Subject: Ready-made 25 Gb/s optical cables for our racks

Hello,

We fit out server racks and need an SFP28 active optical cable: a fibre cable with a plug fixed at each end, linking a server to its switch at 25 Gb/s each way. The copper cables we use now are stiff and block the air. We would take 100,000 cables a year at a target price of €35 each.

The cable should be at least 3 m long, at most 4 mm thick, and able to run round 40 mm radius bends. People catch their feet in cables, so a straight pull of 90 N must neither unlatch a plug nor load the fibres.

Technicians swap plugs from the aisle, with the host running and the neighbouring ports full: one hand, one straight pull, no tool. Release must take under 30 N, and whatever they pull on must survive 50 N. Nothing may stand out more than 80 mm from the cage, because of the door. A plug should weigh under 30 g. Our serial label must not be scraped off by the cage.

Each end gets 3.3 V and may use 1 W and 300 mA. The case runs at 0 to 70 °C, cooled only by the host's air.

The host side is fixed by SFF-8432 and SFF-8083:
- Cage opening 14 x 8.95 mm; plug body 13.55 x 8.55 mm, 47.5 mm from stop to nose.
- At the cage mouth, at most 14 mm wide, 2.1 mm above and 1.4 mm below the body.
- The cage's sprung tongue locks on a post under the body, 2.65 x 2.6 x 0.65 mm, 2.5 mm from the stop. Release must push the tongue, which can take 7 N, 0.25 mm beyond the post, within a zone 5.1 mm wide and 1.0 mm deep.
- Shielding contact on all four sides within 10 mm of the stop, 4 to 9 N a side.
- Card edge 9.2 x 1.0 mm, its underside 2.25 mm above the body's, 3.2 mm inside the nose.

Regards

The designer's answer:

**What the cage and the technician ask**

Two plugs a cable make 200,000 plugs a year. Four loads size them: 90 N along the cable, 50 N on the release, 7 N from the cage's tongue, and 4 to 9 N of shielding contact a side. Below, y runs from the stop face toward the cable and z up from the body's underside, in mm.

**Splitting a body that is mostly standard**

1. *A shell closes straight down on a cover.* Left and right halves would put the joint through the 2.65 wide latch post and the release zone. With a horizontal split the post is one piece with the cover, and board, optics and cable end are all laid in from above. Two M1.6 x 5 thread-forming screws close it.

2. *Both housings are die-cast zinc, nickel plated.* Milling 400,000 pocketed housings a year does not suit a €35 cable. Casting also gives the post, cams, spring seats and screw holes without further cuts. It asks for 1° draft inside and side cores for the flat flanks. A solid plug of this outline would weigh (13.55 x 8.55 x 47.5 + 13.9 x 11.9 x 10.4) x 0.0067 = 48 g, so both castings are hollow, with a roof of 1.0 to 1.15 and flanks of about 0.7.

**Freeing the tongue from inside the body**

3. *Two sprung prongs hide in the cover and come down only when pulled.* A rigid 1.0 high wedge, drawn back from ahead of the post, would be simpler, but the cage leaves at most 8.95 - 8.55 = 0.4 under the body. The prongs, 1.05 wide, pass either side of the post and together span 5.1. Their curled ends ride down a 24° cam by 1.05, which puts them 1.0 below the body and 0.35 beyond the post. At 24°, pushing down 7 N costs 7 x tan 24° = 3.1 N of pull before friction; 45° would cost 7 N.

4. *The prongs belong to a one-piece slider of 0.25 spring steel 301.* They are 14.4 long, so bending alone gives 3 x 190,000 x 0.125 x 1.05 / 14.4² = 360 MPa. The slider wraps the head and is guided under the shell's cap in front and on two rails behind, close to the line of pull. It is dipped in dry-film PTFE lubricant, because the release depends on friction.

5. *The slider stops on metal after 3 mm.* The cam ends at 2.6, which leaves 0.4 for play and give. Two tangs then meet lugs on the shell, so further pull draws the plug out without touching the cable. At 50 N each contact sees 25 / (0.7 x 0.25) = 143 MPa, which zinc bears, as it yields at about 210. Two springs of 0.18 wire, about 0.39 N/mm each, return the slider with 0.9 N at home and 3.2 N when pulled.

6. *The pull tab is nylon (PA6), moulded over the slider's pierced ear.* This saves a fastener and an assembly step. It reaches over the boot to a raised loop, clear of the full ports.

**Grounding four sides with one strip**

7. *A collar of 0.15 spring steel 301 sits in a 0.2 recess.* Its fingers stand 14.55 across in a 14 cage. They are rooted toward the nose, so they slope outward as the plug enters and do not snag. The two feet are clamped under the closing screws.

**Turning light in 4 mm of height**

8. *The beams turn in a moulded lens block.* Laser and photodiode face up from the board. Fibres standing over them would have to turn level within 7.4 - 3.25 = 4.15 mm, too tight for glass. The block, in clear PPSU, has a lens over each die, a 45° face and a lens before each fibre. A bought MT ferrule locates on its two pegs, held by a spring clip.

9. *Bare dies, with the 2 x 2 transceiver chip 0.2 from the optical dies.* Bond wires stay short, which 25 Gb/s needs, and packages are saved. Over 3 m, multimode fibre and an 850 nm laser are enough, with easier alignment than single-mode.

10. *Heat leaves through the cover.* A 4.4 square silicone pad, 0.75 thick when squeezed, joins the board under the chip to a post in the cover. At 5 W/mK it drops 0.5 x 0.00075 / (5 x 0.0044²) = 4 K.

**Keeping 90 N off the glass**

11. *Yarn and jacket are crimped to a brass anchor held in both castings.* Its weakest section, the spigot inside the jacket, is π/4 x (2.0² - 1.2²) = 2.0 mm², or 45 MPa if it took the whole pull. If the cover's half of the seat took everything, it would see 90 / 7 = 13 MPa. The latch post shears over 4.3 mm² at 21 MPa. The fibres run free in a plastic sleeve.

12. *A slotted TPE boot spreads the bend* over 35 mm behind the head, tapering from 5.7 to 4.4.

**How each piece is made**

- Shell, cover: zinc die casting, tumbled and plated.
- Slider, collar, clip: progressive die and multi-slide; the slider's bends have an inside radius of four thicknesses.
- Pull tab: insert moulding. Boot: injection moulding with a core pin. Lens block: precision moulding, gated away from the beams.
- Anchor: turned from hexagon brass bar. Crimp ring: brass tube, crimped. Sleeve: cut PVC tube.
- Board: four-layer FR4, 1.0 thick. Springs: coiled 304 wire.
- Pad and label: die-cut.
- Bought: 3 mm cable, ferrule, dies, screws.

**Order of assembly**

1. Solder the board's small parts, among them the identity memory (not drawn), bond the dies, align and glue the lens block.
2. Thread boot, crimp ring and sleeved anchor on the cable; crimp.
3. Glue the fibres into the ferrule, crossed between the ends, and polish.
4. Lay pad, board and cable end in the cover; seat and clip the ferrule.
5. Lubricate the slider away from the optics, let it dry, push it on from the rear, and swing in the springs.
6. Set the shell down, spring the collar over, drive both screws through its feet.
7. Stick the label, write the identity, test both directions.

**Check against the brief**

- 100,000 a year: the processes suit it, but it isn't shown; lens alignment, crimping and polishing must be timed for 200,000 plugs.
- €35: not costed. Casting, insert moulding, bare dies and two screws a plug serve it.
- 3 m long: met; the coil alone is 7.4 turns at 68 mean radius, 3.15 m. 4 mm thick: met, 3 mm.
- 40 mm bends, 25 Gb/s each way: to be tested.
- 90 N pull: metal parts met, at 45 MPa or less in the sections worked above, where brass and zinc yield from about 120; the crimp's grip, the tongue's hold on the post and the fibres' slack as the cable stretches to be tested.
- One hand, straight pull, no tool: the motion is met, as one pull frees the tongue within 3 mm and then draws the plug. The grip isn't shown: the loop, thickened as below, opens about 7.7 x 5.5, too little for a fingertip, so it must be pinched. Try this between full ports, and lengthen the loop if it fails.
- Host running: open; the board's contacts aren't drawn yet, and its ground pads must mate first.
- Release under 30 N: to be tested. Estimates are 10 to 12 N with good lubricant and 23 N with it worn off under the curls, where the prongs would reach about 1,130 MPa. Full-hard 301 yields from about 965, so the slider needs a harder temper that still takes its bends.
- 50 N on the release: the stops meet it; the tab's loop does not on paper. Its 1.5 round far bar sees about 25 x 3.8 / 2 / 0.33 = 140 MPa, more than nylon's yield. The far bar must be thickened rearward and both sides inward, to 3 round. This narrows the finger's opening but shortens the arm to 3.0 and gives 25 x 3.0 / 2.65 = 28 MPa even if the loop's corners turn freely, below the 40 or so of moist nylon; it still needs a test.
- 80 mm projection: plug and tab met, 67.2 at home and 70.2 pulled with the thicker far bar. The cable misses it on paper: a 40 mm bend that starts behind the boot reaches 45.5 + 40 + 1.5 = 87. The boot and its slots must end at 35, for 35 + 40 + 1.5 = 76.5, or 78 if the 40 is taken on the inside of the bend; whether its shorter taper still spares the fibres is to be tested.
- 30 g: to be weighed; estimate about 20 g.
- Label: met, its face 0.05 below the surface.
- 1 W and 300 mA: to be tested; estimate 0.6 W, or 0.6 / 3.3 = 180 mA.
- 0 to 70 °C: to be tested.
- Body, post and card edge: met at nominal size, though the pad can lift the card by 0.05 to the shell's ledges.
- Cage mouth: met above, at most 2.05 with the slider's 0.1 play. In width that play makes 14.0, which leaves no tolerance, so slider and head must narrow by 0.1. Missed below: the slider's soles lie at 1.4 and can drop to 1.5, and when pulled the prongs bend about 0.2 lower still. The soles, the head's underside above them and the stop flange, which also lies at 1.4, must rise by 0.4, with the curls left where they are: 1.0 + 0.1 + 0.2 = 1.3.
- Tongue 0.25 beyond the post: 0.35 by geometry, about 0.25 to 0.3 with a 7 N tongue; to be tested. The prongs fill the 5.1 x 1.0 zone exactly, with nothing left for tolerance or for the slider's 0.1 side play, which takes them outside it. Each prong must narrow to 0.9, as 2 x (1.5 + 0.9 + 0.1) = 5.0, and the strip, with its room in the castings, must grow to 0.28 so that the prongs are no weaker: 0.9 x 0.28² = 0.071 against 1.05 x 0.25² = 0.066. In depth they have only the little that the tongue presses them back, so the test must measure that too.
- Shielding 4 to 9 N: to be tested; estimates are 4.7 N on each flank and 5.5 N above and below. In the smallest cage the fingers come near 1,200 MPa, also past full-hard 301's yield, so the collar too needs harder strip, or longer fingers.
- Glue keeps dust off the dies, but the plug is not watertight.

The model still lacks the board's contacts, the five changes of shape called for above, and the strip's temper; they must be drawn and specified before the plug is released for production.

design.py (build123d, millimetres) builds the pieces and their assembly, and ends with product, the parts list, where each made piece names the folder of its shop programs. Its other words: bodies: what moves as one, the first standing still; joins: how the copies of a body hold; joints: a tree, each at 0 in the pose drawn; flexible: thin and springy; stops: copies that meet at the end of a range; followers: pushed along until they touch; springs: their two ends; cables: drawn only; order: each copy with the way it comes from, and how far; show: about six seconds of the product at work; set: formed after fitting; limbs: a latch, tab or flap that bends as part of its piece; yearly: how many are made in a year; spec: the ratings, loads, sizes and flows of such a product; tools: tool points with their payload.

FILE: design.py
"""SFP28 active optical cable: two like plugs on a 3 mm fibre cable.

A plug's own axes: x across, y = 0 at the stop face with the nose toward -y, z = 0 at the body's underside.
"""
from math import atan, cos, degrees, radians, sin, tan

from build123d import *


# Body and head: SFP module, SFF-8432
BODY_W, BODY_H, BODY_L = 13.55, 8.55, 47.5
NOSE_Y, NOSE_CHAMFER, NOSE_R = -BODY_L, (1.4, 1.2), 1.2
NOSE_W, TAPER_L = 13.4, 6  # the flanks taper to the nose width of SFF-8432
OPEN_Y, OPEN_W, OPEN_H, LIP_L = -37.1, 12.1, 5.6, 1.5  # room for the host's connector
HEAD_W, HEAD_L, HEAD_TOP, HEAD_BOTTOM = 13.9, 10.4, 10.5, -1.4
STOP_L, CAP_L, CAP_Z, KEY_W, KEY_L = 0.9, 7.1, 8.3, 7.6, 8.6  # stop flange; cap over the slider, with its key
RECESS_L, RECESS_DEPTH, RECESS_R = 5.9, 0.2, 0.6  # seat of the collar
SEAM_Y, SPLIT_Z = -18, 5.2  # where the cover's cheeks meet the shell; the cable lies in the split
POST_W, POST_L, POST_H, POST_Y = 2.65, 2.6, 0.65, -2.5  # latch post of SFF-8432
LABEL_W, LABEL_L, LABEL_T, LABEL_R, LABEL_Y, LABEL_SINK = 10.2, 27, 0.1, 0.8, -24, 0.15
PLAY, DRAFT = 0.1, 1

# Inside the castings
ROOF_Z, FLOOR_Z, WALL, CORNER_R, FLOOR_R, ROOM_END_Y = 7.4, 0.8, 1, 0.4, 0.3, 0.8
CHEEK_X, CAP_ROOM_Z = 3.7, 9.4  # the shell's two cable walls drop between the cover's cheeks
CHEEK_HOLLOW, CHEEK_HOLLOW_Z = (6.9, 6), 3.2  # cored from the flanks, behind the slider
LEDGE_X, LEDGE_L, LEDGE_YS, TRACK_ROOM = 4.8, 2, (-35.6, -19.5), 0.3
RIB_X, RIB_W, RIB_L, RIB_Y = 5, 0.9, 1.2, -32
SCREW_D, SCREW_L, SCREW_PITCH, SCREW_HEAD = 1.6, 5, 0.35, (2.8, 0.5)
SCREW_AT = [(-4.1, -10), (4.1, -10)]
BOSS_D, CLEAR_D, PILOT_D, PILOT_DEPTH = 3.2, 1.8, 1.45, 4.2

# Circuit board; its tongue is the SFF-8083 card edge
BOARD_W, BOARD_T, BOARD_Z, BOARD_END_Y, BOARD_R = 11.2, 1, 2.25, -17, 0.5
TONGUE_W, TONGUE_Y, SHOULDER_Y, BEVEL, LEAD = 9.2, -44.3, -37.3, 0.3, 0.5
BOARD_TOP = BOARD_Z + BOARD_T
PAD_W, PAD_T, PAD_SQUEEZE, NEST_H = 4.4, 1, 0.25, 0.3  # under the chip's heat vias; it also holds the board up against the shell's ledges

# Optics, from the lens block's rear face and the board's top
LENS_W, LENS_L, LENS_H, LENS_Y, BEAM_H = 7.5, 6.8, 3.3, -21.5, 2.15
DIE_W, DIE_H, DIE_X, DIE_Y = 0.3, 0.2, 0.625, -2.5
CHIP_W, DIE_GAP = 2, 0.2  # the bare driver and amplifier chip lies beside them, so that their bond wires stay under 0.5
CHIP_Y = LENS_Y + DIE_Y - DIE_W / 2 - DIE_GAP - CHIP_W / 2
INDEX, DIE_FOCUS, FIBRE_FOCUS, LENS_SAG = 1.64, 0.5, 0.65, 0.12
DIE_ROOM, FIBRE_ROOM, MIRROR_W, MIRROR_DEPTH = (5.9, -5.9, -1.5), (3.6, 1), 4.4, 0.4
BARB_Y, BARB_L, BARB_H, BARB_OUT = -3.6, 1.3, 1, 0.5
MT_BODY, MT_FLANGE, MT_L, PEG_D, PEG_PITCH, PEG_L = (6.4, 2.5), (7, 3, 2), 8, 0.7, 4.6, 1.5  # MT ferrule, IEC 61754-5
CLIP_T, CLIP_R, CLIP_H, CLIP_TIP_Y, CLIP_NOTCH_W = 0.15, 0.6, 3, -4.6, 1.6
CLIP_SPAN, CLIP_BOW, CLIP_BIGHT, CLIP_PRESS = 10, 16, (3.4, 5), 0.35  # two noses and the bight between them press the ferrule home with 10 N
FIBRE_D = 0.25

# Cable end
CABLE_D, JACKET_WALL = 3, 0.5
ANCHOR_Y, BARREL_L, ANCHOR_L, ANCHOR_BORE, FLANGE_AF, FLANGE_L = 1.8, 6.4, 10, 1.2, 5, 1
SPIGOT_D = CABLE_D - 2 * JACKET_WALL  # backs the jacket from inside
GROOVE_YS, GROOVE_W, GROOVE_D = (3.4, 4.8), 0.6, 2.6  # the yarn is crimped into these
RING_Y, RING_L, RING_WALL, RING_TUBE = 4.2, 7.5, 0.4, (4.1, 0.35)  # as crimped, and the tube that passes over the yarn
YARN_T, JACKET_SQUEEZE, STEP_L = 0.05, 0.15, 0.6  # the ring's second step closes on the jacket
SLEEVE_D, SLEEVE_WALL, SLEEVE_L = 1.1, 0.2, 11  # the fibres slide in it, clear of the brass
BOOT_END_Y, BOOT_D, BOOT_TIP_D = 45.5, 5.7, 4.4
BOOT_LIP_D, BOOT_NECK_D, BOOT_LIP_Y = 6.2, 5, KEY_L - 2 * WALL
SLOT_Y, SLOT_PITCH, SLOTS, SLOT_W, SLOT_BRIDGE = 21.3, 2.15, 11, 0.8, 1.4

# Latch slider: guided close to the tab's line of pull, in front under the cap and behind on the cover's rails
SLIDER_T, SLIDER_Y, SLIDER_TOP, STROKE = 0.25, 1.5, 10, 3
SLIDER_R = 4 * SLIDER_T  # the least for spring strip
TAB_Y = HEAD_L  # at home the tab's root stops on the back of the springs' seats
SOLE_X, SOLE_PLAY = 3, 0.3  # the two soles under the head run clear of it
PRONG_X, PRONG_W, PRONG_ROOT_Y = 1.5, 1.05, 9  # release prongs, within the 5.1 of SFF-8432
SIDE_X, SOLE_Z = (HEAD_W - SLIDER_T) / 2, HEAD_BOTTOM + SLIDER_T / 2
CURL_Y, CURL_Z, CURL_ANGLE = -5.4, 1.3, 225  # their curled ends push the cage's tongue 0.35 past the post
CURL_R = SLIDER_R + SLIDER_T
PRONG_Z = CURL_Z - CURL_R + SLIDER_T / 2
PRONG_LINE = [(PRONG_ROOT_Y, SOLE_Z), (3.6, SOLE_Z), (2.15, PRONG_Z), (CURL_Y, PRONG_Z)]
CAM_ANGLE, CAM_Y, CAM_TOP, CHANNEL_Z, TONGUE_ROOM = 24, -6.9, CURL_Z + CURL_R + PLAY, 1.5, 0.45  # cam that drives the curls down; it ends short of the stroke by the slider's play and give
SPRING_D, SPRING_WIRE, SPRING_COILS, SPRING_FREE, SPRING_L = 1.4, 0.18, 13, 7.6, 6.5  # together 0.9 N at home and 3.2 N pulled
SPRING_X, SPRING_Z = 5.1, CAP_Z - PLAY - SLIDER_T / 2
TANG_L, TANG_RELIEF, TANG_ROOT_Z = 1.6, 0.4, 6.7  # the springs push the tangs' rear edges, which stop on two lugs of the cap
TANG_X = SPRING_X - SPRING_D / 2 - 3 * PLAY  # each tip reaches past its spring's end coil
TANG_LINE = [(SIDE_X, TANG_ROOT_Z), (SIDE_X, SPRING_Z), (TANG_X, SPRING_Z)]
SPRING_Y, GROOVE_R = SLIDER_Y + TANG_L, SPRING_D / 2 + PLAY
RAIL_X, RAIL_END_Y = 3, 16  # under the tab's root
EAR_W, EAR_L, EAR_SLOT, EAR_SLOTS, EAR_PITCH = 11, 2.2, (1.6, 0.9), 4, 2.65  # keyed into the tab
CORE_W = HEAD_W - 2 * (SLIDER_T + PLAY)  # the part of the head that the slider runs on
CORE_BOTTOM, CORE_TOP = HEAD_BOTTOM + SLIDER_T + SOLE_PLAY, SPRING_Z - SLIDER_T / 2 - PLAY

# EMI collar of SFF-8432: 14.55 over the fingers, which press on the cage with 4 to 9 N a side
COLLAR_T, COLLAR_R, COLLAR_Y = 0.15, RECESS_R, -5.8
FOOT_W, FOOT_Z = 2.6, 0.8  # its two feet lie under the screws' heads, in pockets of the cover
FOOT_X, BAND_Z = SCREW_AT[1][0] - FOOT_W / 2, RECESS_DEPTH - COLLAR_T / 2
FOOT_LINE = [(COLLAR_Y, BAND_Z), (-6.3, BAND_Z), (-7.5, FOOT_Z - COLLAR_T / 2), (SCREW_AT[0][1] - SCREW_HEAD[0] / 2, FOOT_Z - COLLAR_T / 2)]
FINGER_LINE = [(-4, 0), (-3.8, 0), (-0.7, 0.56), (-0.2, 0.46)]  # the tips stay clear of the seat
FINGER_SLOT, TOP_FINGERS, TOP_PITCH, SIDE_FINGERS, SIDE_PITCH = 0.25, 9, 1.35, 5, 1.43
UNDER_XS, UNDER_PITCH = (3.55, 5.2), 1.65  # two wider fingers each side of the latch
COLLAR_W, COLLAR_H = BODY_W - 2 * RECESS_DEPTH, BODY_H - 2 * RECESS_DEPTH

# Pull tab
TAB_W, STRAP_W, STRAP_T, WAIST_YS = 13.8, 9.6, 0.8, (24, 37)
TAB_AT = Pos(0, TAB_Y, SLIDER_TOP)  # its origin, at the root of the slider's ear
ROOT_L, ROOT_T, LEG_L, LEG_T, LEG_Z = 2.9, 1.3, 3.9, 1.2, 6.3
LEG_GAP = 0.5  # the mould shuts off here, behind the tangs
WINDOW_Y, WINDOW_W, WINDOW_L = 25, 7.6, 23
LOOP_D = 1.5
LOOP_HALF = [(0, 57.6, 10.3), (4, 57.6, 10.3), (6, 57.5, 10), (6.3, 61.5, 13), (9, 66, 15), (2.5, 64.9, 11.3), (0, 64.9, 11.3)]  # poles of its middle line
STRAP_END = [(STRAP_W / 2, 58.5), (2.5, 57.7), (0, 57.6)]  # inside the loop's near bar
GRIP_W, GRIP_L, GRIP_H, GRIP_AT = 4.6, 2, 3.6, (64.9, 11.1)  # finger grip on the loop's far bar

LIE = Rot(X=degrees(atan(HEAD_BOTTOM / (NOSE_Y + NOSE_R)))) * Pos(Z=-HEAD_BOTTOM)
PLUGS = [LIE, Pos(-100, 39.5) * Rot(Z=-10.3) * LIE]
COIL, COIL_RADII, COIL_TURNS = Pos(-36.5, 199.5) * Rot(Z=20), (66.5, 72.5), 4
LEAD_IN = [([-2.5, 85, 7.5], [0, 1, -0.1]), ([7.5, 129, 2.5], [0.5, 1, 0]), ([24.5, 164, 1.5], [0.35, 1, 0]), ([30, 195, 1.5], [0, 1, 0])]
LEAD_OUT = [([-108, 190, 1.5], [0.2, -1, 0]), ([-93.5, 134, 6], [0.25, -1, 0.1]), ([-89.5, 105, 8.5], [-0.1, -1, 0])]

CUT = Mode.SUBTRACT


def block(width, y0, y1, z0, z1, x=0, r=0):
    """A prism along y, centred on x."""
    with BuildPart() as p:
        with BuildSketch(Plane.XZ.offset(-y0)), Locations((x, (z0 + z1) / 2)):
            RectangleRounded(width, z1 - z0, r) if r else Rectangle(width, z1 - z0)
        extrude(amount=y0 - y1)
    return p.part


def drafted(width, y0, y1, z_wide, z_narrow, x=0, floor_r=0):
    """A pocket or post with round corners, which narrows by the draft from z_wide on."""
    with BuildPart() as p:
        with BuildSketch(Plane((x, (y0 + y1) / 2, z_wide), (1, 0, 0), (0, 0, z_narrow - z_wide))):
            RectangleRounded(width, y1 - y0, CORNER_R + floor_r)
        extrude(amount=abs(z_narrow - z_wide), taper=DRAFT)
        if floor_r:
            fillet(p.edges().group_by(Axis.Z)[-1 if z_narrow > z_wide else 0], floor_r)
    return p.part


def rod(d, y0, y1, x=0, z=SPLIT_Z):
    """A cylinder along y."""
    return Solid.make_cylinder(d / 2, y1 - y0, Plane((x, y0, z), z_dir=(0, 1, 0)))


def across(outline, width, x=0):
    """A side outline (y, z), extruded across."""
    with BuildPart() as p:
        with BuildSketch(Plane.YZ.offset(x)):
            Polygon(*outline, align=None)
        extrude(amount=width / 2, both=True)
    return p.part


def bent(line, t, r, width, x=0):
    """A strip bent along its middle line (y, z) with inside radius r."""
    with BuildPart() as p:
        with BuildLine(Plane.YZ.offset(x)) as path:
            FilletPolyline(*line, radius=r + t / 2)
        with BuildSketch(Plane((x, *line[0]), (1, 0, 0), (0, *(b - a for a, b in zip(*line[:2]))))):
            Rectangle(width, t)
        sweep(path=path.wire())
    return p.part


def row(count, pitch):
    return [(k - (count - 1) / 2) * pitch for k in range(count)]


def hexagon(af, y0, y1, z=SPLIT_Z):
    """A hexagon along y, lying on a flat."""
    with BuildPart() as p:
        with BuildSketch(Plane.XZ.offset(-y0)), Locations((0, z)):
            RegularPolygon(af / 2, 6, major_radius=False)
        extrude(amount=y0 - y1)
    return p.part


def housing():
    """The outside that shell and cover share, up to the slider. Side cores form its flanks."""
    with BuildPart() as p:
        half = [(NOSE_W / 2, NOSE_Y), (BODY_W / 2, NOSE_Y + TAPER_L), (BODY_W / 2, -RECESS_L)]
        with BuildSketch():
            Polygon(*half, *[(-x, y) for x, y in half[::-1]], align=None)
        extrude(amount=BODY_H)
        fillet(p.edges().group_by(Axis.Y)[0].sort_by(Axis.Z)[0], NOSE_R)
        fillet(p.edges().group_by(Axis.Z)[-1].filter_by(Axis.X, reverse=True), CORNER_R)
        add(across([(NOSE_Y, BODY_H), (NOSE_Y, BODY_H - NOSE_CHAMFER[1]), (NOSE_Y + NOSE_CHAMFER[0], BODY_H)], BODY_W), mode=CUT)
        add(block(COLLAR_W, -RECESS_L, 0, RECESS_DEPTH, BODY_H - RECESS_DEPTH, r=RECESS_R))
        add(block(HEAD_W, 0, STOP_L, HEAD_BOTTOM, CAP_Z))
    return p.part


def head_seats():
    """What shell and cover each hold half of: the anchor's hexagon, the boot's lip and neck, and the springs."""
    return [rod(CABLE_D + PLAY, 0, HEAD_L), hexagon(FLANGE_AF + PLAY, ANCHOR_Y - PLAY, ANCHOR_Y + FLANGE_L),
            rod(BOOT_LIP_D + 2 * PLAY, ANCHOR_Y + FLANGE_L + WALL, BOOT_LIP_Y + WALL), rod(BOOT_NECK_D, BOOT_LIP_Y, HEAD_L),
            *[rod(2 * GROOVE_R, SLIDER_Y - PLAY, SPRING_Y + SPRING_L, side * SPRING_X, SPRING_Z) for side in (-1, 1)]]


def make_shell():
    """It closes straight down: its head ends at the cap, ahead of the slider's bridge."""
    with BuildPart() as p:
        add(housing())
        add(block(2 * HEAD_W, SEAM_Y - PLAY, HEAD_L, HEAD_BOTTOM, SPLIT_Z), mode=CUT)
        add(block(CORE_W, STOP_L, SLIDER_Y - PLAY, SPLIT_Z, CAP_Z))
        add(block(HEAD_W, 0, CAP_L, CAP_Z, HEAD_TOP))
        add(block(KEY_W, CAP_L, KEY_L, CAP_Z, HEAD_TOP))
        room_ys = ANCHOR_Y + FLANGE_L + WALL, BOOT_LIP_Y + WALL
        for y0, y1 in ((STOP_L, room_ys[0]), (room_ys[1], KEY_L)):  # walls behind the anchor's flange and the boot's lip
            add(drafted(2 * (CHEEK_X - PLAY), y0, y1, CAP_Z, SPLIT_Z))
        add(drafted(BOOT_LIP_D, *room_ys, CAP_Z, CAP_ROOM_Z, floor_r=FLOOR_R), mode=CUT)
        add(head_seats(), mode=CUT)
        for y0, y1, top in ((NOSE_Y - WALL, OPEN_Y, ROOF_Z), (OPEN_Y + WALL, ROOM_END_Y, ROOF_Z), (OPEN_Y - 2 * WALL, OPEN_Y + 3 * WALL, BOARD_TOP + TRACK_ROOM)):
            add(drafted(OPEN_W, y0, y1, 0, top, floor_r=FLOOR_R), mode=CUT)  # two rooms, and the gap under the shielding wall between them
        add(block(OPEN_W + PLAY, NOSE_Y, NOSE_Y + LIP_L, OPEN_H, ROOF_Z))
        lug_x = SPRING_X + GROOVE_R
        for side in (-1, 1):
            add(block(CORE_W / 2 - lug_x, SPRING_Y + STROKE, CAP_L, SPRING_Z - SPRING_D / 2, CAP_Z, side * (CORE_W / 2 + lug_x) / 2))  # stops the tang
            for y in LEDGE_YS:
                add(drafted(CORE_W / 2 - LEDGE_X, y - LEDGE_L / 2, y + LEDGE_L / 2, ROOF_Z, BOARD_TOP + PLAY / 2, side * (CORE_W / 2 + LEDGE_X) / 2))
        for x, y in SCREW_AT:
            add(block(BOSS_D - WALL, y - WALL, y + WALL, SPLIT_Z, ROOF_Z, x * (1 + WALL / abs(x))))  # ties the boss to the wall
        with BuildSketch(Plane.XY.offset(BOARD_Z)), Locations(*SCREW_AT):
            Circle(BOSS_D / 2)
        extrude(amount=ROOF_Z - BOARD_Z, taper=-DRAFT)
        with BuildSketch(Plane.XY.offset(BOARD_Z)), Locations(*SCREW_AT):
            Circle(PILOT_D / 2)
        extrude(amount=PILOT_DEPTH, taper=DRAFT / 2, mode=CUT)
        with BuildSketch(Plane.XY.offset(BODY_H)), Locations((0, LABEL_Y)):
            RectangleRounded(LABEL_W + 4 * PLAY, LABEL_L + 4 * PLAY, LABEL_R + 2 * PLAY)
        extrude(amount=-LABEL_SINK, mode=CUT)
    return p.part


def cam_outline():
    """The way (y, z) of a curl: its room at home, the ramp that it touches there, and the channel with a lead-in that it enters by."""
    def on_ramp(z):
        return CURL_Y + (CURL_R - (z - CURL_Z) * cos(radians(CAM_ANGLE))) / sin(radians(CAM_ANGLE)), z

    return [(CAM_Y, HEAD_BOTTOM), (CAM_Y, CAM_TOP), on_ramp(CAM_TOP), on_ramp(CHANNEL_Z), (HEAD_L - 1.5 * WALL, CHANNEL_Z), (HEAD_L, CAM_TOP - 2 * PLAY), (HEAD_L, HEAD_BOTTOM)]


def tang_slot(side):
    """Lets a tang pass the spring's seat as the slider is pushed on."""
    return block(2 * SPRING_D, SPRING_Y + SPRING_L, HEAD_L, CORE_TOP, CAP_Z, side * (TANG_X - PLAY + SPRING_D))

def make_cover():
    """The underside, with the latch post, the cam, the spring seats and the rails"""
    with BuildPart() as p:
        add(housing())
        add(block(CORE_W, STOP_L, HEAD_L, CORE_BOTTOM, CORE_TOP, r=SLIDER_R - PLAY))
        add([block(2 * HEAD_W, NOSE_Y, SEAM_Y, HEAD_BOTTOM, HEAD_TOP), block(2 * HEAD_W, SEAM_Y, SLIDER_Y, SPLIT_Z, HEAD_TOP)], mode=CUT)
        add(drafted(2 * CHEEK_X + PLAY, 0, KEY_L + 2 * PLAY, CORE_TOP, SPLIT_Z), mode=CUT)
        add(block(2 * RAIL_X, KEY_L, HEAD_L, SPLIT_Z, CORE_TOP), mode=CUT)
        add(head_seats(), mode=CUT)
        add(drafted(OPEN_W - 2 * PLAY, SEAM_Y - WALL, ROOM_END_Y, SPLIT_Z, BOARD_Z, floor_r=FLOOR_R), mode=CUT)
        add(drafted(2 * (PRONG_X + PRONG_W + FLOOR_Z), CAM_Y - FLOOR_Z, ANCHOR_Y - WALL / 2, BOARD_Z, CAM_TOP + FLOOR_Z))  # roof over the cams
        add(block(OPEN_W - 2 * PLAY, OPEN_Y, SEAM_Y, 0, BOARD_Z))
        add(drafted(2 * LEDGE_X, OPEN_Y + WALL, SCREW_AT[0][1] - BOSS_D, BOARD_Z, FLOOR_Z, floor_r=FLOOR_R), mode=CUT)
        add(block(2 * LEDGE_X, OPEN_Y, OPEN_Y + 2 * WALL, BOARD_Z - TRACK_ROOM, BOARD_Z), mode=CUT)
        pad_z, post, nest = BOARD_Z - PAD_T + PAD_SQUEEZE, PAD_W / 2 + WALL, PAD_W / 2 + 2 * PLAY
        add(drafted(2 * post + WALL, CHIP_Y - post, CHIP_Y + post, FLOOR_Z, pad_z + NEST_H))  # heat post, with a nest for the pad
        add(drafted(2 * nest, CHIP_Y - nest, CHIP_Y + nest, pad_z + NEST_H, pad_z), mode=CUT)
        with Locations(*[(x, y, BOARD_Z) for x, y in SCREW_AT]):
            Hole(CLEAR_D / 2, BOARD_Z)
        add(block(2 * (PRONG_X + PRONG_W + PLAY), 0, HEAD_L, HEAD_BOTTOM, TONGUE_ROOM), mode=CUT)
        rail_w, rail_top, seat_w = TANG_X - PLAY - RAIL_X, HEAD_TOP - ROOT_T - PLAY, SPRING_X + GROOVE_R - RAIL_X
        for side in (-1, 1):
            add(drafted(RIB_W, RIB_Y - RIB_L / 2, RIB_Y + RIB_L / 2, BOARD_Z, BOARD_TOP - PLAY, side * (RIB_X + RIB_W / 2)))  # locates the board
            add(across(cam_outline(), PRONG_W + 2 * PLAY, side * (PRONG_X + PRONG_W / 2)), mode=CUT)
            add(block(FOOT_W + 4 * PLAY, FOOT_LINE[-1][0] - 2 * PLAY, -RECESS_L, 0, FOOT_Z, side * (FOOT_X + FOOT_W / 2)), mode=CUT)
            add(drafted(rail_w, KEY_L + PLAY, RAIL_END_Y, SPLIT_Z, rail_top, side * (RAIL_X + rail_w / 2)))
            add(block(seat_w - PLAY, SPRING_Y + SPRING_L, HEAD_L, CORE_TOP, SLIDER_TOP - SLIDER_T - 2 * PLAY, side * (RAIL_X + (seat_w + PLAY) / 2)))  # the spring's seat
            add(tang_slot(side), mode=CUT)
            add(block(2 * SPRING_D, SPRING_Y + STROKE - PLAY, CAP_L + PLAY, SPRING_Z - GROOVE_R, CAP_Z, side * (SPRING_X + SPRING_D)), mode=CUT)  # room for the shell's lug
            with BuildSketch(Plane((side * CORE_W / 2, (SLIDER_Y + HEAD_L) / 2, CHEEK_HOLLOW_Z), (0, 1, 0), (-side, 0, 0))):
                RectangleRounded(*CHEEK_HOLLOW, WALL)
            extrude(amount=CORE_W / 2 - CHEEK_X - WALL, taper=2 * DRAFT, mode=CUT)
        with BuildPart():
            add(across([(POST_Y, RECESS_DEPTH), (POST_Y, -POST_H), (POST_Y - POST_L / 3, -POST_H), (POST_Y - POST_L, 0), (POST_Y - POST_L, RECESS_DEPTH)], POST_W))
            with BuildSketch():
                Polygon((-POST_W / 2, POST_Y), (-POST_W / 8, POST_Y - POST_L), (POST_W / 8, POST_Y - POST_L), (POST_W / 2, POST_Y), align=None)
            extrude(amount=WALL, both=True, mode=Mode.INTERSECT)
    return p.part


def make_slider():
    """Dipped with its tab's root in clear dry-film PTFE lubricant before fitting: it slides on cam, guide and cage tongue"""
    with BuildPart() as p:
        add(block(HEAD_W, SLIDER_Y, TAB_Y, HEAD_BOTTOM, SLIDER_TOP, r=SLIDER_R + SLIDER_T))
        add(block(HEAD_W - 2 * SLIDER_T, SLIDER_Y, TAB_Y, HEAD_BOTTOM + SLIDER_T, SLIDER_TOP - SLIDER_T, r=SLIDER_R), mode=CUT)
        add(block(HEAD_W, 0, CAP_L + PLAY, CAP_Z - PLAY, SLIDER_TOP), mode=CUT)
        add(block(KEY_W + 2 * PLAY, 0, KEY_L + PLAY, CAP_Z, SLIDER_TOP), mode=CUT)
        add(block(HEAD_W, 0, SPRING_Y + TANG_RELIEF, TANG_ROOT_Z, CAP_Z), mode=CUT)
        add(block(2 * SOLE_X, 0, PRONG_ROOT_Y, HEAD_BOTTOM, 0), mode=CUT)
        add(block(2 * PRONG_X, 0, TAB_Y, HEAD_BOTTOM, 0), mode=CUT)
        add(block(EAR_W, TAB_Y, TAB_Y + EAR_L, SLIDER_TOP - SLIDER_T, SLIDER_TOP))
        with BuildSketch(Plane.XY.offset(SLIDER_TOP)), Locations(*[(x, TAB_Y + EAR_L / 2) for x in row(EAR_SLOTS, EAR_PITCH)]):
            SlotOverall(*EAR_SLOT)
        extrude(amount=-SLIDER_T, mode=CUT)
        for side in (-1, 1):
            x = side * (PRONG_X + PRONG_W / 2)
            add(bent(PRONG_LINE, SLIDER_T, SLIDER_R, PRONG_W, x))
            with BuildSketch(Plane.XZ.offset(-CURL_Y)), Locations((x, PRONG_Z)):
                Rectangle(PRONG_W, SLIDER_T)
            revolve(axis=Axis((0, CURL_Y, CURL_Z), (-1, 0, 0)), revolution_arc=CURL_ANGLE)
            add(Rot(Z=side * 90) * bent(TANG_LINE, SLIDER_T, SLIDER_R, TANG_L, side * (SLIDER_Y + TANG_L / 2)))
    return p.part


def make_pull_tab():
    with BuildPart() as p:
        with BuildSketch(Plane.XY.offset(HEAD_TOP)):
            with BuildLine():
                Polyline((0, TAB_Y), (TAB_W / 2, TAB_Y), (TAB_W / 2, WAIST_YS[0]))
                Spline((TAB_W / 2, WAIST_YS[0]), (STRAP_W / 2, WAIST_YS[1]), tangents=[(0, 1), (0, 1)])
                Polyline((STRAP_W / 2, WAIST_YS[1]), *STRAP_END)
                mirror(about=Plane.YZ)
            make_face()
            with Locations((0, WINDOW_Y)):
                Ellipse(WINDOW_W / 2, WINDOW_L / 2, mode=CUT)
        extrude(amount=-STRAP_T)
        add(block(TAB_W, TAB_Y, TAB_Y + ROOT_L, HEAD_TOP - ROOT_T, HEAD_TOP))
        for side in (-1, 1):
            add(across([(TAB_Y, HEAD_TOP), (TAB_Y, CAP_Z), (TAB_Y + LEG_GAP, CAP_Z), (TAB_Y + LEG_GAP, LEG_Z), (TAB_Y + LEG_L - PLAY, LEG_Z), (TAB_Y + LEG_L, HEAD_TOP)],
                       LEG_T, side * (TAB_W - LEG_T) / 2))
        with BuildLine() as loop:
            Bezier(*LOOP_HALF)
        with BuildSketch(Plane(LOOP_HALF[0], (0, 1, 0), (1, 0, 0))):
            Circle(LOOP_D / 2)
        half = sweep(path=loop.wire(), mode=Mode.PRIVATE)
        add([half, half.mirror(Plane.YZ)])
        with BuildSketch(Plane.YZ), Locations(GRIP_AT):
            SlotOverall(GRIP_H, GRIP_L, rotation=90)
        extrude(amount=GRIP_W / 2, both=True)
        add(make_slider(), mode=CUT)
    return Part([TAB_AT.inverse() * p.part.solid()])


def band_line():
    """The middle line (x, z) of the collar's band, from foot to foot."""
    x = (COLLAR_W + COLLAR_T) / 2
    half = [(x, BODY_H - BAND_Z), (x, BAND_Z), (FOOT_X, BAND_Z)]
    return [(-x, z) for x, z in half[::-1]] + half


def make_collar():
    with BuildPart() as p:
        band_end = FINGER_LINE[0][0]
        add(Rot(Z=90) * bent(band_line(), COLLAR_T, COLLAR_R, band_end - COLLAR_Y, (band_end + COLLAR_Y) / 2))
        add([bent(FOOT_LINE, COLLAR_T, COLLAR_R, FOOT_W, x) for x, _ in SCREW_AT])
        with Locations(*[(x, y, FOOT_Z) for x, y in SCREW_AT]):
            Hole(CLEAR_D / 2, FOOT_Z)
        flank, under = row(SIDE_FINGERS, SIDE_PITCH), [side * x for x in UNDER_XS for side in (-1, 1)]
        rows = [(0, COLLAR_H, TOP_PITCH, row(TOP_FINGERS, TOP_PITCH)), (180, COLLAR_H, UNDER_PITCH, under), (90, COLLAR_W, SIDE_PITCH, flank), (-90, COLLAR_W, SIDE_PITCH, flank)]
        for turn, span, pitch, places in rows:
            finger = bent(FINGER_LINE, COLLAR_T, COLLAR_R, pitch - FINGER_SLOT)
            add([Pos(Z=BODY_H / 2) * Rot(Y=turn) * Pos(x, 0, (span + COLLAR_T) / 2) * finger for x in places])
    return p.part


def ring_bore():
    """The crimp ring's bore (radius, y): on the yarn and into the barrel's grooves, then stepped down onto the jacket."""
    land, floor, jacket, step_y = CABLE_D / 2 + YARN_T, GROOVE_D / 2 + YARN_T, CABLE_D / 2 - JACKET_SQUEEZE, ANCHOR_Y + BARREL_L
    beads = [(r, ANCHOR_Y + y + k * GROOVE_W / 3) for y in GROOVE_YS for k, r in enumerate((land, floor, floor, land))]
    return [(land, RING_Y), *beads, (land, step_y), (jacket, step_y + STEP_L), (jacket, RING_Y + RING_L)]


def make_crimp_ring():
    with BuildPart() as p:
        with BuildSketch(), Locations((0, -RING_Y)):
            Polygon(*ring_bore(), *[(r + RING_WALL, y) for r, y in ring_bore()[::-1]], align=None)
        revolve(axis=Axis.Y)
    return p.part


def boot_bore():
    """The boot's bore (radius, y): over the crimp ring's two steps, then tapering onto the cable."""
    front, rear = [(r + RING_WALL, y) for r, y in ring_bore()[-3:-1]]
    return [(front[0], BOOT_LIP_Y), front, rear, (CABLE_D / 2, BOOT_END_Y)]


def make_boot():
    with BuildPart() as p:
        with BuildSketch(Plane.XY.offset(SPLIT_Z)):
            Polygon((BOOT_LIP_D / 2, BOOT_LIP_Y), (BOOT_LIP_D / 2, BOOT_LIP_Y + WALL), (BOOT_NECK_D / 2, BOOT_LIP_Y + WALL), (BOOT_NECK_D / 2, HEAD_L),
                    (BOOT_D / 2, HEAD_L), (BOOT_TIP_D / 2, BOOT_END_Y), *boot_bore()[::-1], align=None)
        revolve(axis=Axis((0, 0, SPLIT_Z), (0, 1, 0)))
        for k in range(SLOTS):  # pairs of slots, in turn upright and level
            slot = block(BOOT_D, -SLOT_W / 2, SLOT_W / 2, SLOT_BRIDGE / 2, BOOT_D)
            add([Pos(0, SLOT_Y + k * SLOT_PITCH, SPLIT_Z) * Rot(Y=90 * k + turn) * slot for turn in (0, 180)], mode=CUT)
    return p.part


def make_anchor():
    """A hexagon against twist, a grooved barrel for the yarn, and a spigot that enters the jacket."""
    with BuildPart() as p:
        add(Rot(Y=90) * hexagon(FLANGE_AF, 0, FLANGE_L, z=0))
        for d, length in ((CABLE_D, BARREL_L), (SPIGOT_D, ANCHOR_L)):
            add(rod(d, 0, length, z=0))
            chamfer(p.edges().group_by(Axis.Y)[-1], PLAY)
        for y in GROOVE_YS:
            add(rod(FLANGE_AF, y, y + GROOVE_W, z=0), mode=CUT)
            add(rod(GROOVE_D, y, y + GROOVE_W, z=0))
        with Locations(Plane.ZX.offset(ANCHOR_L)):
            CounterSinkHole(ANCHOR_BORE / 2, ANCHOR_BORE / 2 + PLAY, ANCHOR_L, 90)
    return p.part


def make_tube(d, wall, length):
    """Fibre sleeve, and the crimp ring before it is crimped."""
    with BuildPart() as p:
        add(rod(d, 0, length, z=0))
        add(rod(d - 2 * wall, 0, length, z=0), mode=CUT)
    return p.part


def board_outline():
    """The right half of the board's edge, from the tongue back, with the notch for the cover's rib."""
    notch_x, notch = RIB_X - PLAY, RIB_L / 2 + PLAY
    return [(TONGUE_W / 2 - LEAD, TONGUE_Y), (TONGUE_W / 2, TONGUE_Y + LEAD), (TONGUE_W / 2, SHOULDER_Y), (BOARD_W / 2, SHOULDER_Y), (BOARD_W / 2, RIB_Y - notch),
            (notch_x, RIB_Y - notch), (notch_x, RIB_Y + notch), (BOARD_W / 2, RIB_Y + notch), (BOARD_W / 2, BOARD_END_Y)]


def make_board(bevelled=True):
    with BuildPart() as p:
        half = board_outline()
        with BuildSketch() as s:
            Polygon(*half, *[(-x, y) for x, y in half[::-1]], align=None)
            fillet([v for v in s.vertices() if abs(v.X) < RIB_X and v.Y > TONGUE_Y + WALL], BOARD_R)
        extrude(amount=BOARD_T)
        if bevelled:
            chamfer(p.edges().filter_by(Axis.X).group_by(Axis.Y)[0], BEVEL)
    return p.part


def make_lens_block():
    """A lens over each die and one before each fibre; between them the beams run parallel and turn at a 45 degree face."""
    die_r, fibre_r, apex_z = (INDEX - 1) * DIE_FOCUS, (INDEX - 1) * FIBRE_FOCUS, DIE_H + DIE_FOCUS
    with BuildPart() as p:
        add(block(LENS_W, -LENS_L, 0, 0, LENS_H))
        add(drafted(*DIE_ROOM, 0, apex_z + LENS_SAG, floor_r=FLOOR_R), mode=CUT)
        with BuildSketch(Plane.XZ), Locations((0, BEAM_H)):
            SlotOverall(*FIBRE_ROOM)
        extrude(amount=FIBRE_FOCUS + LENS_SAG, mode=CUT)
        with Locations(*[(side * DIE_X, DIE_Y, apex_z + die_r) for side in (-1, 1)]):
            Sphere(die_r)
        with Locations(*[Pos(side * DIE_X, -FIBRE_FOCUS - fibre_r, BEAM_H) * Rot(X=90) for side in (-1, 1)]):
            Sphere(fibre_r)
        rise, foot_y, foot_z = LENS_H - BEAM_H, DIE_Y - MIRROR_DEPTH, BEAM_H - MIRROR_DEPTH
        add(across([(DIE_Y + rise, LENS_H), (foot_y - WALL + 2 * PLAY, LENS_H), (foot_y - WALL / 2, foot_z), (foot_y, foot_z)], MIRROR_W), mode=CUT)
        for side in (-1, 1):
            add(rod(PEG_D, 0, PEG_L, side * PEG_PITCH / 2, BEAM_H))
            with BuildSketch(Plane.XY.offset(BEAM_H)):
                x = side * LENS_W / 2
                Polygon((x, BARB_Y), (x + side * BARB_OUT, BARB_Y), (x + side * BARB_OUT, BARB_Y + BARB_L / 4), (x, BARB_Y + BARB_L), align=None)
            extrude(amount=BARB_H / 2, both=True)
        chamfer(p.edges().group_by(Axis.Y)[-1], PLAY)
    return p.part


def make_ferrule():
    with BuildPart() as p:
        add(block(MT_BODY[0], 0, MT_L, -MT_BODY[1] / 2, MT_BODY[1] / 2))
        add(block(MT_FLANGE[0], MT_L - MT_FLANGE[2], MT_L, -MT_FLANGE[1] / 2, MT_FLANGE[1] / 2))
        for side in (-1, 1):
            add(rod(PEG_D, 0, MT_L, side * PEG_PITCH / 2, 0), mode=CUT)
            add(rod(FIBRE_D, 0, MT_L, side * DIE_X, 0), mode=CUT)
    return p.part


def clip_line():
    """The clip's middle line (x, y), from tip to tip."""
    (bight_w, bight_l), bow = CLIP_BIGHT, radians(CLIP_BOW)
    nose_y = MT_L - CLIP_PRESS + CLIP_T / 2 - (CLIP_R + CLIP_T / 2) * (1 / tan(radians(45) - bow / 2) - 1)
    half = [(bight_w / 2, MT_L + bight_l), (bight_w / 2, nose_y), (CLIP_SPAN / 2, nose_y + (CLIP_SPAN - bight_w) / 2 * tan(bow)), ((LENS_W + CLIP_T) / 2, CLIP_TIP_Y)]
    return [(-x, y) for x, y in half[::-1]] + half


def make_clip():
    with BuildPart() as p:
        add(Rot(Y=90) * bent([(y, x) for x, y in clip_line()], CLIP_T, CLIP_R, CLIP_H))
        add(block(2 * LENS_W, BARB_Y, BARB_Y + BARB_L + 2 * PLAY, -BARB_H / 2 - PLAY, BARB_H / 2 + PLAY), mode=CUT)
        add(block(CLIP_NOTCH_W, 0, 2 * MT_L, -CLIP_H, FIBRE_D), mode=CUT)
    return p.part


def make_plate(width, length, t, r=0):
    """Label, thermal pad, chip and dies."""
    with BuildPart() as p:
        with BuildSketch():
            RectangleRounded(width, length, r) if r else Rectangle(width, length)
        extrude(amount=t)
    return p.part


def make_label():
    return make_plate(LABEL_W, LABEL_L, LABEL_T, LABEL_R)


def make_thermal_pad():
    return make_plate(PAD_W, PAD_W, PAD_T, BOARD_R)


def make_spring():
    with BuildPart() as p:
        with BuildSketch():
            Circle(SPRING_D / 2)
            Circle(SPRING_D / 2 - SPRING_WIRE, mode=CUT)
        extrude(amount=SPRING_L)
    return p.part

def make_screw():
    """With a low head, whose bearing face is at z = 0."""
    with BuildPart() as p:
        with BuildSketch():
            Circle(SCREW_HEAD[0] / 2)
        extrude(amount=SCREW_HEAD[1])
        fillet(p.edges().sort_by(Axis.Z)[-1], 2 * PLAY)
        with BuildSketch():
            Circle(SCREW_D / 2)
        extrude(amount=-SCREW_L)
        with Locations((0, 0, SCREW_HEAD[1])), PolarLocations(0, 2, angular_range=180):
            Box(SCREW_D, SCREW_D / 5, SCREW_D / 2, mode=CUT)
    return p.part


def at(plug, x, y, z):
    return list((plug * Pos(x, y, z)).position)


def toward(plug, x, y, z):
    return list((plug * Pos(x, y, z)).position - plug.position)


def cable_run():
    """Out of one boot, up the coil's inner layer, down its outer one, and into the other boot."""
    (right, left), pitch, top = PLUGS, CABLE_D + PLAY, 8 * COIL_TURNS
    run = [(at(right, 0, y, SPLIT_Z), toward(right, 0, 1, 0)) for y in (ANCHOR_Y + ANCHOR_L, BOOT_END_Y)] + LEAD_IN
    for k in range(2 * top - 4):  # eight places a turn
        c, s = cos(radians(45 * k)), sin(radians(45 * k))
        a, b = (r - pitch * (0 < k < top - 1) for r in COIL_RADII)
        z = CABLE_D / 2 + pitch * max(min(k - 2, 2 * top - 2 - k, top - 5), 0) / 8
        run.append((at(COIL, a * c, b * s, z), toward(COIL, -a * s, b * c, 0)))
    run += LEAD_OUT + [(at(left, 0, y, SPLIT_Z), toward(left, 0, -1, 0)) for y in (BOOT_END_Y, ANCHOR_Y + ANCHOR_L)]
    return [["frame", point, way] for point, way in run]


if __name__ == "__main__":
    shell, cover, slider, pull_tab, collar, boot = make_shell(), make_cover(), make_slider(), make_pull_tab(), make_collar(), make_boot()
    crimp_ring, sleeve = make_crimp_ring(), make_tube(SLEEVE_D, SLEEVE_WALL, SLEEVE_L)
    anchor, board, lens_block, ferrule, clip = make_anchor(), make_board(), make_lens_block(), make_ferrule(), make_clip()
    label, thermal_pad, spring, screw = make_label(), make_thermal_pad(), make_spring(), make_screw()
    chip, die = make_plate(CHIP_W, CHIP_W, DIE_H), make_plate(DIE_W, DIE_W, DIE_H)
    assembly = Compound(children=[
        *[plug * shell for plug in PLUGS],  # Shell
        *[plug * cover for plug in PLUGS],  # Cover
        *[plug * Pos(x, y, FOOT_Z - COLLAR_T) * Rot(X=180) * screw for plug in PLUGS for x, y in SCREW_AT],  # Screw
        *[plug * collar for plug in PLUGS],  # EMI spring collar
        *[plug * slider for plug in PLUGS],  # Latch slider
        *[plug * TAB_AT * pull_tab for plug in PLUGS],  # Pull tab
        *[plug * Pos(side * SPRING_X, SPRING_Y, SPRING_Z) * Rot(X=-90) * spring for plug in PLUGS for side in (-1, 1)],  # Return spring
        *[plug * boot for plug in PLUGS],  # Boot
        *[plug * Pos(0, ANCHOR_Y, SPLIT_Z) * Rot(Y=90) * anchor for plug in PLUGS],  # Crimp anchor
        *[plug * Pos(0, RING_Y, SPLIT_Z) * crimp_ring for plug in PLUGS],  # Crimp ring
        *[plug * Pos(0, ANCHOR_Y + ANCHOR_L - SLEEVE_L, SPLIT_Z) * sleeve for plug in PLUGS],  # Fibre sleeve
        *[plug * Pos(Z=BOARD_Z) * board for plug in PLUGS],  # Circuit board
        *[plug * Pos(0, CHIP_Y, BOARD_TOP) * chip for plug in PLUGS],  # Transceiver chip
        *[plug * Pos(DIE_X, LENS_Y + DIE_Y, BOARD_TOP) * die for plug in PLUGS],  # Laser
        *[plug * Pos(-DIE_X, LENS_Y + DIE_Y, BOARD_TOP) * die for plug in PLUGS],
        *[plug * Pos(0, LENS_Y, BOARD_TOP) * lens_block for plug in PLUGS],  # Lens block
        *[plug * Pos(0, LENS_Y, BOARD_TOP + BEAM_H) * ferrule for plug in PLUGS],  # Ferrule
        *[plug * Pos(0, LENS_Y, BOARD_TOP + BEAM_H) * clip for plug in PLUGS],  # Ferrule clip
        *[plug * Pos(0, CHIP_Y, BOARD_Z - PAD_T + PAD_SQUEEZE) * thermal_pad for plug in PLUGS],  # Thermal pad
        *[plug * Pos(0, LABEL_Y, BODY_H - LABEL_SINK) * label for plug in PLUGS],  # Label
    ])

ENDS = list(enumerate(PLUGS, 1))
JOINS = [("Pull tab", "Latch slider", "overmould"), ("Label", "Shell", "glue"), ("Crimp ring", "Crimp anchor", "crimp"),
         ("Transceiver chip", "Circuit board", "glue"), ("Laser", "Circuit board", "glue"), ("Photodiode", "Circuit board", "glue"),  # silver adhesive and bond wires
         ("Lens block", "Circuit board", "glue"), ("Fibre sleeve", "Crimp anchor", "glue"), ("Ferrule clip", "Lens block", "snap")]


def steps(n, plug):
    up, down, rear = toward(plug, 0, 0, 1), toward(plug, 0, 0, -1), toward(plug, 0, 1, 0)

    def put(name, way=None, travel=15):
        return {"put": [f"{name}-{n}"]} | ({"from": way, "travel": travel} if way else {})

    def pair(name):
        return {"put": [f"{name}-{2 * n - 1}", f"{name}-{2 * n}"]}

    swung_in = {"turn": {"at": at(plug, 0, SPRING_Y + SPRING_L, SPRING_Z + SPRING_D / 2), "axis": toward(plug, -1, 0, 0), "angle": 12}, "path": [toward(plug, 0, -15, 3.2)]}
    return [{"group": f"engine-{n}", "steps": [put("Circuit board"), put("Transceiver chip", up), put("Laser", up), put("Photodiode", up), put("Lens block", up)]},
            {"group": f"cable end-{n}", "steps": [put("Crimp anchor"), put("Fibre sleeve", rear), put("Crimp ring", rear), put("Boot", rear)]},
            {"group": f"latch-{n}", "steps": [put("Latch slider"), put("Pull tab", rear)]},
            put("Cover", up), put("Thermal pad", up), put("@engine", up), put("@cable end", up),
            put("Ferrule") | {"path": [toward(plug, 0, 2 * PEG_L, 0), toward(plug, 0, 0, 15)]},  # it comes on the fibres of the cable end, already polished
            put("Ferrule clip") | {"path": [toward(plug, 0, 2 * PEG_L, 0), toward(plug, 0, 0, 15)]},
            put("@latch", rear, 55), pair("Return spring") | swung_in, put("Shell", up),
            put("EMI spring collar", up), pair("Screw") | {"from": down, "travel": 10}, put("Label", up)]


product = {
    "name": "SFP28 active optical cable",
    "yearly": 100000,
    "pieces": {
        "Shell": {"folder": "shell", "material": "zinc", "finish": "#c4c6c8 nickel"},
        "Cover": {"folder": "cover", "material": "zinc", "finish": "#c4c6c8 nickel"},
        "Screw": {"bought": "thread-forming screw M1.6x5, low pan head 2.8 x 0.5, cross recess", "material": "case-hardening steel 16MnCr5", "finish": "nickel",
                  "threads": [{"male": True, "d": SCREW_D, "pitch": -SCREW_PITCH, "from": [0, 0, 0], "to": [0, 0, -SCREW_L]}]},
        "EMI spring collar": {"folder": "collar", "material": "stainless spring steel 301", "finish": "stainless steel", "flexible": True},
        "Latch slider": {"folder": "slider", "material": "stainless spring steel 301", "finish": "stainless steel"},
        "Pull tab": {"folder": "pull_tab", "material": "PA6", "finish": "#3a3a3c plastic"},
        "Return spring": {"folder": "spring", "material": "stainless steel 304", "finish": "stainless steel"},
        "Boot": {"folder": "boot", "material": "TPE", "finish": "#323234 plastic"},
        "Crimp anchor": {"folder": "anchor", "material": "brass C360", "finish": "brass"},
        "Crimp ring": {"folder": "crimp_ring", "material": "brass C260", "finish": "brass", "set": True},
        "Fibre sleeve": {"folder": "sleeve", "material": "PVC", "finish": "white plastic"},
        "Circuit board": {"folder": "board", "material": "FR4", "finish": "green plastic"},
        "Transceiver chip": {"bought": "25 Gb/s laser driver and transimpedance amplifier chip with retimers, bare die 2 x 2, 3.3 V 0.5 W", "finish": "black plastic", "grams": 0.002},
        "Laser": {"bought": "VCSEL laser diode, bare die, 850 nm, 25 Gb/s, 7 mA 0.015 W", "finish": "gold", "grams": 0.0001},
        "Photodiode": {"bought": "PIN photodiode, bare die, 850 nm, 25 Gb/s", "finish": "gold", "grams": 0.0001},
        "Lens block": {"folder": "lens_block", "material": "PPSU", "finish": "clear"},
        "Ferrule": {"bought": "MT ferrule 6.4 x 2.5 x 8, multimode", "material": "PPS-GF40", "finish": "black plastic", "grams": 0.25},
        "Ferrule clip": {"folder": "clip", "material": "stainless spring steel 301", "finish": "stainless steel", "flexible": True},
        "Thermal pad": {"folder": "thermal_pad", "material": "silicone", "finish": "#8fa3b8 plastic"},  # ceramic-filled, 5 W/mK
        "Label": {"folder": "label", "material": "PET", "finish": "white plastic"},
    },
    "bodies": {"frame": ["Shell-1", "Shell-2"], **{f"slider {n}": [f"Latch slider-{n}", f"Pull tab-{n}"] for n, _ in ENDS}},  # only the cable ties the two plugs
    "joins": [[f"{a}-{n}", f"{b}-{n}", how] for n, _ in ENDS for a, b, how in JOINS],
    "joints": [{"name": f"release {n}", "type": "slide", "on": "frame", "moves": f"slider {n}", "at": at(plug, 0, CAP_L, SPLIT_Z), "axis": toward(plug, 0, 1, 0), "range": [0, STROKE]} for n, plug in ENDS],
    "stops": [{"joint": f"release {n}", "at": end, "between": [f"{a}-{n}", f"{b}-{n}"]} for n, _ in ENDS for end, a, b in ((0, "Pull tab", "Cover"), (STROKE, "Latch slider", "Shell"))],
    "limbs": [{"name": f"prongs {n}", "of": f"Latch slider-{n}", "box": [[-SOLE_X + PLAY, CAM_Y, HEAD_BOTTOM - PLAY], [SOLE_X - PLAY, PRONG_ROOT_Y, CAM_TOP]],
               "at": at(plug, 0, PRONG_ROOT_Y, SOLE_Z), "axis": toward(plug, 1, 0, 0), "range": [0, 4.2]} for n, plug in ENDS],
    "followers": [{"joint": f"prongs {n}", "between": [f"prongs {n}", f"Cover-{n}"], "toward": -1} for n, _ in ENDS],
    "springs": [{"copy": f"Return spring-{2 * n - (side < 0)}", "from": ["frame", at(plug, side * SPRING_X, SPRING_Y + SPRING_L, SPRING_Z)],
                 "to": [f"slider {n}", at(plug, side * SPRING_X, SPRING_Y, SPRING_Z)]} for n, plug in ENDS for side in (-1, 1)],
    "cables": [{"d": CABLE_D, "finish": "#35b5aa plastic", "through": cable_run()},
               *[{"d": FIBRE_D, "finish": "clear", "through": [["frame", at(plug, side * x, y, z), toward(plug, 0, 1, 0)] for x, y, z in
                                                             ((DIE_X, LENS_Y, BOARD_TOP + BEAM_H), (DIE_X, LENS_Y + MT_L, BOARD_TOP + BEAM_H), (FIBRE_D / 2, ROOM_END_Y, SPLIT_Z), (FIBRE_D / 2, ANCHOR_Y + ANCHOR_L, SPLIT_Z))]}
                 for plug in PLUGS for side in (-1, 1)]],
    "order": [step for n, plug in ENDS for step in steps(n, plug)],
    "show": [{"move": {f"release {n}": to}, "seconds": 1.5} for n, _ in ENDS for to in (STROKE, 0)],
    "spec": {"mates": [["Shell-1", "SFP module"]], "swap": {"pull": toward(PLUGS[0], 0, 1, 0), "grip": "Pull tab-1", "release": "release 1", "tools": False},
             "volts": 3.3, "watts": 1.2,  # both plugs together
             "loads": [{"joint": "release 1", "newtons": 50}, {"on": "Crimp anchor-1", "newtons": 90, "way": [0, 1, 0]}]},
}
